Hello,

We wind transformers and storage chokes for switched-mode power supplies. We need a magnetic core half in the ETD 44 size of IEC 61185. It goes into a wound bobbin opposite a plain half that we already stock, and two spring clips hold the pair.

The plain half is 44.0 mm long, 14.8 mm deep and 22.3 mm high, with its three legs level. Our clips suit a pair 44.6 mm high. They press about 19 mm either side of the centre, with up to 60 N in total. The bobbin has a round bore of 15.4 mm, round flanges 32.2 mm across and a length of 32.0 mm. Its end edges are chamfered 0.5 mm. Bobbin and tape provide all the mains insulation.

With the plain half, the set must give 400 to 520 nH per turn squared. It must store at least 2 mJ per pulse with the core at 100 °C. Our supplies switch at 25 to 150 kHz. At 25 kHz, 0.2 T and 100 °C, your half should lose no more than 2 W. Keep it under 50 g, because the bobbin pins carry the set on the board.

We expect to take 500,000 halves a year and are aiming at 0.80 euro each, packed in trays. Our winders fit them by hand and will not want to sort or adjust them.

We understand that you have wet grinding, coating, kilns, powder presses, sawing, ceramic injection moulding, tumbling and a toolroom. You also have suppliers for magnetic powders, laminations, insulating films and adhesives. Use whatever suits the job.

Regards,
Purchasing, wound components

The designer's answer:

## What the winding asks of the core

The outline is fixed by the plain half and the clips: 44.0 x 14.8 x 22.3 mm. The bobbin fixes the least room inside. That leaves the material, the way the set stores energy, the division of the section between legs and back, and a shape that can be made cheaply 500,000 times a year.

The load cases are:

- **Magnetic:** 2 mJ per pulse at 100 °C. I work at 0.3 T, to stay clear of saturation in a hot core.
- **Mechanical:** 60 N from the clips, so 30 N down each side.
- **Thermal:** no more than 2 W lost in this half at 25 kHz and 0.2 T.

## Where the energy is stored

A set without a gap would give about 1.257 nH/mm x 171 mm² x 2000 / 103 mm = 4,170 nH per turn squared. Here 171 mm² is the core section, 2000 the permeability and 103 mm the approximate flux path of an ETD 44 pair. At 0.3 T the flux is 51 µWb, and the energy is flux² / (2 x 4,170 nH) = 0.3 mJ. The set needs an air gap.

| Choice | Option | Result at the brief's limits |
|---|---|---|
| Gap | **0.475 mm, centre leg only** | About 455 nH and 2.9 mJ; outer legs touch and set the gap |
| Gap | 0.24 mm film under all three legs | Same total gap, but the pair grows to 44.84 mm, field leaks outside the core, and there is a loose film to fit |
| Gap | None | 0.3 mJ: fails |
| Material | **Manganese-zinc ferrite** | 45 g; low loss in this frequency range |
| Material | Nickel-zinc ferrite | Usual grades saturate lower, and nickel costs more |
| Material | Pressed iron powder | About 60 g at 6.5 g/cm³: fails on mass |
| Material | Steel laminations | About 71 g at 7.65 g/cm³: fails on mass |
| Forming | **Dry pressing and firing** | Shape comes from the die; only the leg ends and back are ground |
| Forming | Grinding from a fired block | Over a third of a 44 x 14.8 x 22.3 mm block becomes waste, and the round faces are slow to grind |
| Forming | Ceramic injection moulding | Much binder to burn out of a leg 14.8 mm thick |

The plain half has level legs, so this half carries the whole gap. The bare sum is 1.257 x 171 / (0.475 + 103/2000) = 408 nH. Field spreading round the gap raises that to an estimated 455 nH. By the same estimate, 0.3 mm would give about 640 nH and 0.7 mm about 340 nH, both outside the range.

The gap is held to 0.45 to 0.50 mm, which gives 438 to 473 nH. Ferrite scatter adds about 3% and the centre leg's tolerance about 5%, so the extremes are 438 x 0.92 = 403 nH and 473 x 1.08 = 511 nH. That is with the joint closed: 0.01 mm of opening costs about 3.5% more, and 403 x 0.965 = 389 nH is a miss. Before release, the centre leg's tolerance must be narrowed or the gap matched to each batch's leg. A gap of 0.5 ± 0.05 mm would be easier to grind, but at 0.55 mm it gives 408 nH, and the same scatter takes that down to 408 x 0.92 = 375 nH, below the range.

## Fitting the bobbin after firing

Fired sizes stray by one or two per cent, so the play has to cover that.

- **Centre leg:** 14.8 ± 0.4 mm. The largest, 15.2 mm, still enters the 15.4 mm bore.
- **Window across:** 33.3 ± 0.8 mm. The smallest, 32.5 mm, clears the 32.2 mm flanges.
- **Window height:** 22.3 − 5.8 = 16.5 mm, ± 0.4 mm. The lowest, 16.1 mm, clears the bobbin's 16.0 mm share.

The legs meet the window floors in R 0.5 fillets, which keep cracks from starting there. The bobbin's 0.5 mm chamfers clear them.

## An even section all the way round

Flux goes up the centre leg and returns through both outer legs, so the sections should match.

- **Centre leg:** 171 mm².
- **Outer legs:** 5.35 mm thick in the middle, from (44.0 − 33.3) / 2. They are hollowed to the round of the coil and total 171 mm².
- **Back:** 5.8 x 14.8 = 86 mm², carrying half the flux each way.

No part of the path saturates well before the rest. The relief notches described below narrow the back to about 13.1 mm, or 76 mm². That section lies under the centre leg, where only some 57% of each side's flux has entered the back, so it is not the limit.

## Sparing the press tool its thin edges

I press along the legs. All the leg and outline walls are upright, so the half leaves the die without undercuts or draft. Three places need care.

**Front and rear of the centre leg.** The leg is as deep as the back, so its round would run tangent to the front face. The punch that forms the window floor would taper to a feather edge there. Four upright vee notches, about 0.85 mm deep, end the punch between walls about 73° apart instead. Their roots have R 0.2.

**The seam above each notch.** Die and punch meet on the centre leg. I set the die's wall 0.05 mm inside the leg's round, so the leg is 14.7 mm over its front and rear arcs. The step goes inward, so the seam does not stand outside the 14.8 mm round that enters the bobbin.

**The outer legs' tips.** Left as a plain arc, their inner edges would be about 64°. Flats 31.6 mm apart make them square, and the upright corners have R 0.5.

## What is ground, and what is left alone

| Piece | Count | Material | Process |
|---|---|---|---|
| Core half | 1 | Manganese-zinc ferrite, permeability 2000 | Dry-pressed, fired, tumbled, diamond-ground on back and leg ends |

The gap cannot simply be pressed in. Even ± 0.05 mm would be out of reach, as a difference of 0.3% in shrinkage between the centre leg and the outer legs, about 16 mm tall, uses that up. So the grinding runs as follows:

1. The back loses about 0.5 mm, gauged from the leg ends, as 2% of the 23 mm fired height is already 0.46 mm. This takes up the scatter in height and gives the clips a flat seat.
2. Both outer legs lose about 0.2 mm in one pass, which puts the mating faces in one plane. The aim is 0.01 mm.
3. A narrower wheel passes between the outer legs and grinds the centre leg to 0.45 to 0.50 mm below the mating faces.

The centre leg is pressed 0.2 mm shorter than the outer legs, so the last pass removes about 0.475 mm and not 0.675 mm.

All other faces stay as fired and tumbled. There is no coating. The bobbin and tape insulate, and a 0.02 mm coat on the mating faces would open the joint, widen the centre gap as well, and lower the inductance by about 7%.

The spray-dried ferrite powder is bought in.

## From tray to finished transformer

The half arrives in one piece. The winder:

1. winds and tapes the bobbin;
2. wipes the mating faces;
3. pushes the two halves in from opposite ends and aligns them;
4. snaps on the clips and measures the inductance.

The outer legs are the stop, so nobody sets the gap by hand.

## Check against the brief

| Target | Verdict |
|---|---|
| Outline to suit plain half and clips | Met: 44.0 x 14.8 x 22.3 mm, so the pair is 44.6 mm high; centre leg and window, 14.8 and 33.3 mm across, are the IEC 61185 sizes |
| Fits the bobbin | Met at the smallest window and the largest leg |
| 400 to 520 nH | Not yet met at the low extreme: by estimate about 455 nH nominal, and 403 to 511 nH with gap, ferrite and centre leg at their extremes; the low end has only 3 nH to spare, and a joint 0.01 mm open takes it to 389 nH; the leg's tolerance or the gap must change as described, and trial sets with the plain half have to confirm it before release |
| 2 mJ at 100 °C | Met by calculation: 2.9 mJ at 0.3 T, and 2.3 mJ with a 14.4 mm leg at 520 nH |
| 25 to 150 kHz | To be tested; the flux swing must come down towards the top of the range |
| No more than 2 W | To be tested: 1.5 W estimated |
| Under 50 g | Met: 9.31 cm³ x 4.8 g/cm³ = 45 g |
| 60 N clamping | Met: 30 N / 85.6 mm² = 0.35 MPa in each outer leg, where ferrite bears hundreds of MPa in compression |
| 500,000 a year | To be tested: pressing in a carbide die suits the number, but the output is not worked out |
| No sorting or adjusting | To be tested with the same trial sets: the outer legs set the gap, but by estimate the low extreme stays inside the inductance range only with the joint closed, so that change comes first |
| 0.80 euro | Not costed; pressing to shape, grinding only the back and leg ends, and no coating serve it, but holding the gap to ± 0.025 mm may cost more than ± 0.05 mm; the trays are not designed yet and belong in the same costing |

I accept these weak spots:

- Ferrite is brittle, and a chipped half has to be replaced.
- A clip pressing over the centre leg would bend the back and narrow the gap.
- The whole gap sits in one place, so turns close to it run warmer; how much is open until measured in a wound set.
- Bare ferrite conducts weakly and counts as a conductor, so creepage depends on the bobbin and tape.

design.py (build123d, millimetres) builds the pieces and their assembly, and ends with product, the parts list, where each made piece names the folder of its shop programs. Its other words: bodies: what moves as one, the first standing still; order: each copy with the way it comes from, and how far; part_of: the larger machine; yearly: how many are made in a year; spec: the ratings, loads, sizes and flows of such a product; tools: tool points with their payload.

FILE: design.py
from math import cos, radians, sin

from build123d import *


LENGTH = 44.0
DEPTH = 14.8
HEIGHT = 22.3      # underside to the mating faces
BACK = 5.8         # underside to the window floors
LEG_D = 14.8       # IEC 61185 ETD 44 centre leg, for a bobbin bore of 15.4
WINDOW_D = 33.3    # IEC 61185 ETD 44 window, for bobbin flanges under 32.5
LAND_SPAN = 31.6   # between the flats that blunt the outer legs' tips
GAP = 0.475        # centre leg below the mating faces, ground to 0.45 to 0.50
CORNER_R = 0.5     # upright corners
ROOT_R = 0.5       # legs to window floors
NOTCH_ANGLE = 28   # about the centre leg, from its front to the root of each relief notch
NOTCH_R = 0.2      # in the root of each notch
SEAM_STEP = 0.05   # the die's wall lies inside the centre leg's round: a hairline seam above each notch, its height

NOTCH_X = LEG_D / 2 * sin(radians(NOTCH_ANGLE))
NOTCH_Y = LEG_D / 2 * cos(radians(NOTCH_ANGLE))


def make_core_half():
    # The die's outline: at the front, 45 degree notches part the back from the centre leg's round.
    with BuildSketch() as outline:
        Rectangle(LENGTH, DEPTH)
        with Locations((0, -DEPTH / 2)):
            RegularPolygon(NOTCH_X + DEPTH / 2 - NOTCH_Y, 4, mode=Mode.SUBTRACT)
        fillet(outline.vertices(), CORNER_R)
        Circle(LEG_D / 2 - SEAM_STEP)
        fillet(outline.vertices().sort_by_distance((0, 0, 0))[:2], NOTCH_R)

    with BuildPart() as core:
        # Back, with a margin for the root fillets that is cut off below; flat underside
        with BuildSketch():
            Rectangle(LENGTH + 4 * ROOT_R, DEPTH + 4 * ROOT_R)
        extrude(amount=BACK)

        # Outer legs, hollowed to the round of the coil
        with BuildSketch(Plane.XY.offset(BACK)) as legs:
            Rectangle(LENGTH, DEPTH)
            Circle(WINDOW_D / 2, mode=Mode.SUBTRACT)
            Rectangle(LAND_SPAN, DEPTH, mode=Mode.SUBTRACT)
            rows = legs.vertices().group_by(Axis.Y)
            fillet(rows[0] + rows[-1], CORNER_R)
        extrude(amount=HEIGHT - BACK)

        # Centre leg
        with BuildSketch(Plane.XY.offset(BACK)):
            Circle(LEG_D / 2)
        extrude(amount=HEIGHT - BACK - GAP)

        # Root fillets, then all cut to the die's outline
        floor = core.faces().filter_by(Plane.XY).sort_by(Axis.Z)[1]
        fillet(floor.inner_wires().edges(), ROOT_R)
        extrude(outline.sketch, amount=HEIGHT, mode=Mode.INTERSECT)

        # The rear mirrors the front, with its notches and seams
        split(bisect_by=Plane.XZ)
        mirror(about=Plane.XZ)
    return core.part


if __name__ == "__main__":
    assembly = Compound(children=[
        Location((0, 0, 0)) * make_core_half(),  # Core half-1
    ])

product = {
    "name": "ETD 44/22/15 ferrite core half, 0.475 mm gap",
    "yearly": 500000,
    "part_of": "switched-mode transformer or choke",
    "pieces": {"Core half": {"folder": "core_half", "material": "ceramic ferrite MnZn", "finish": "#6e6e70 ceramic"}},
    "bodies": {"core": ["Core half-1"]},
    "order": [{"put": ["Core half-1"]}],
    "spec": {
        "size": [LENGTH, DEPTH, HEIGHT],
        "grams": 45,
        "hz": 25000,        # the low end of its range of 25 to 150 kHz
        "watts_lost": 1.5,  # this half at 25 kHz, 0.2 T and 100 C, an estimate
        "cooling": "AN",
        "mates": [["Core half-1", "ETD core 44"]],
        # It draws out of the user's bobbin once the clips are prised off
        "swap": {"pull": [0, 0, -1], "grip": "Core half-1", "live": False, "tools": True},
        # The user's two spring clips clamp the pair with 60 N at most, half through each outer leg
        "loads": [{"on": "Core half-1", "newtons": 30, "way": [0, 0, -1], "at": [side * (LENGTH + WINDOW_D) / 4, 0, HEIGHT]}
                  for side in (-1, 1)],
    },
}
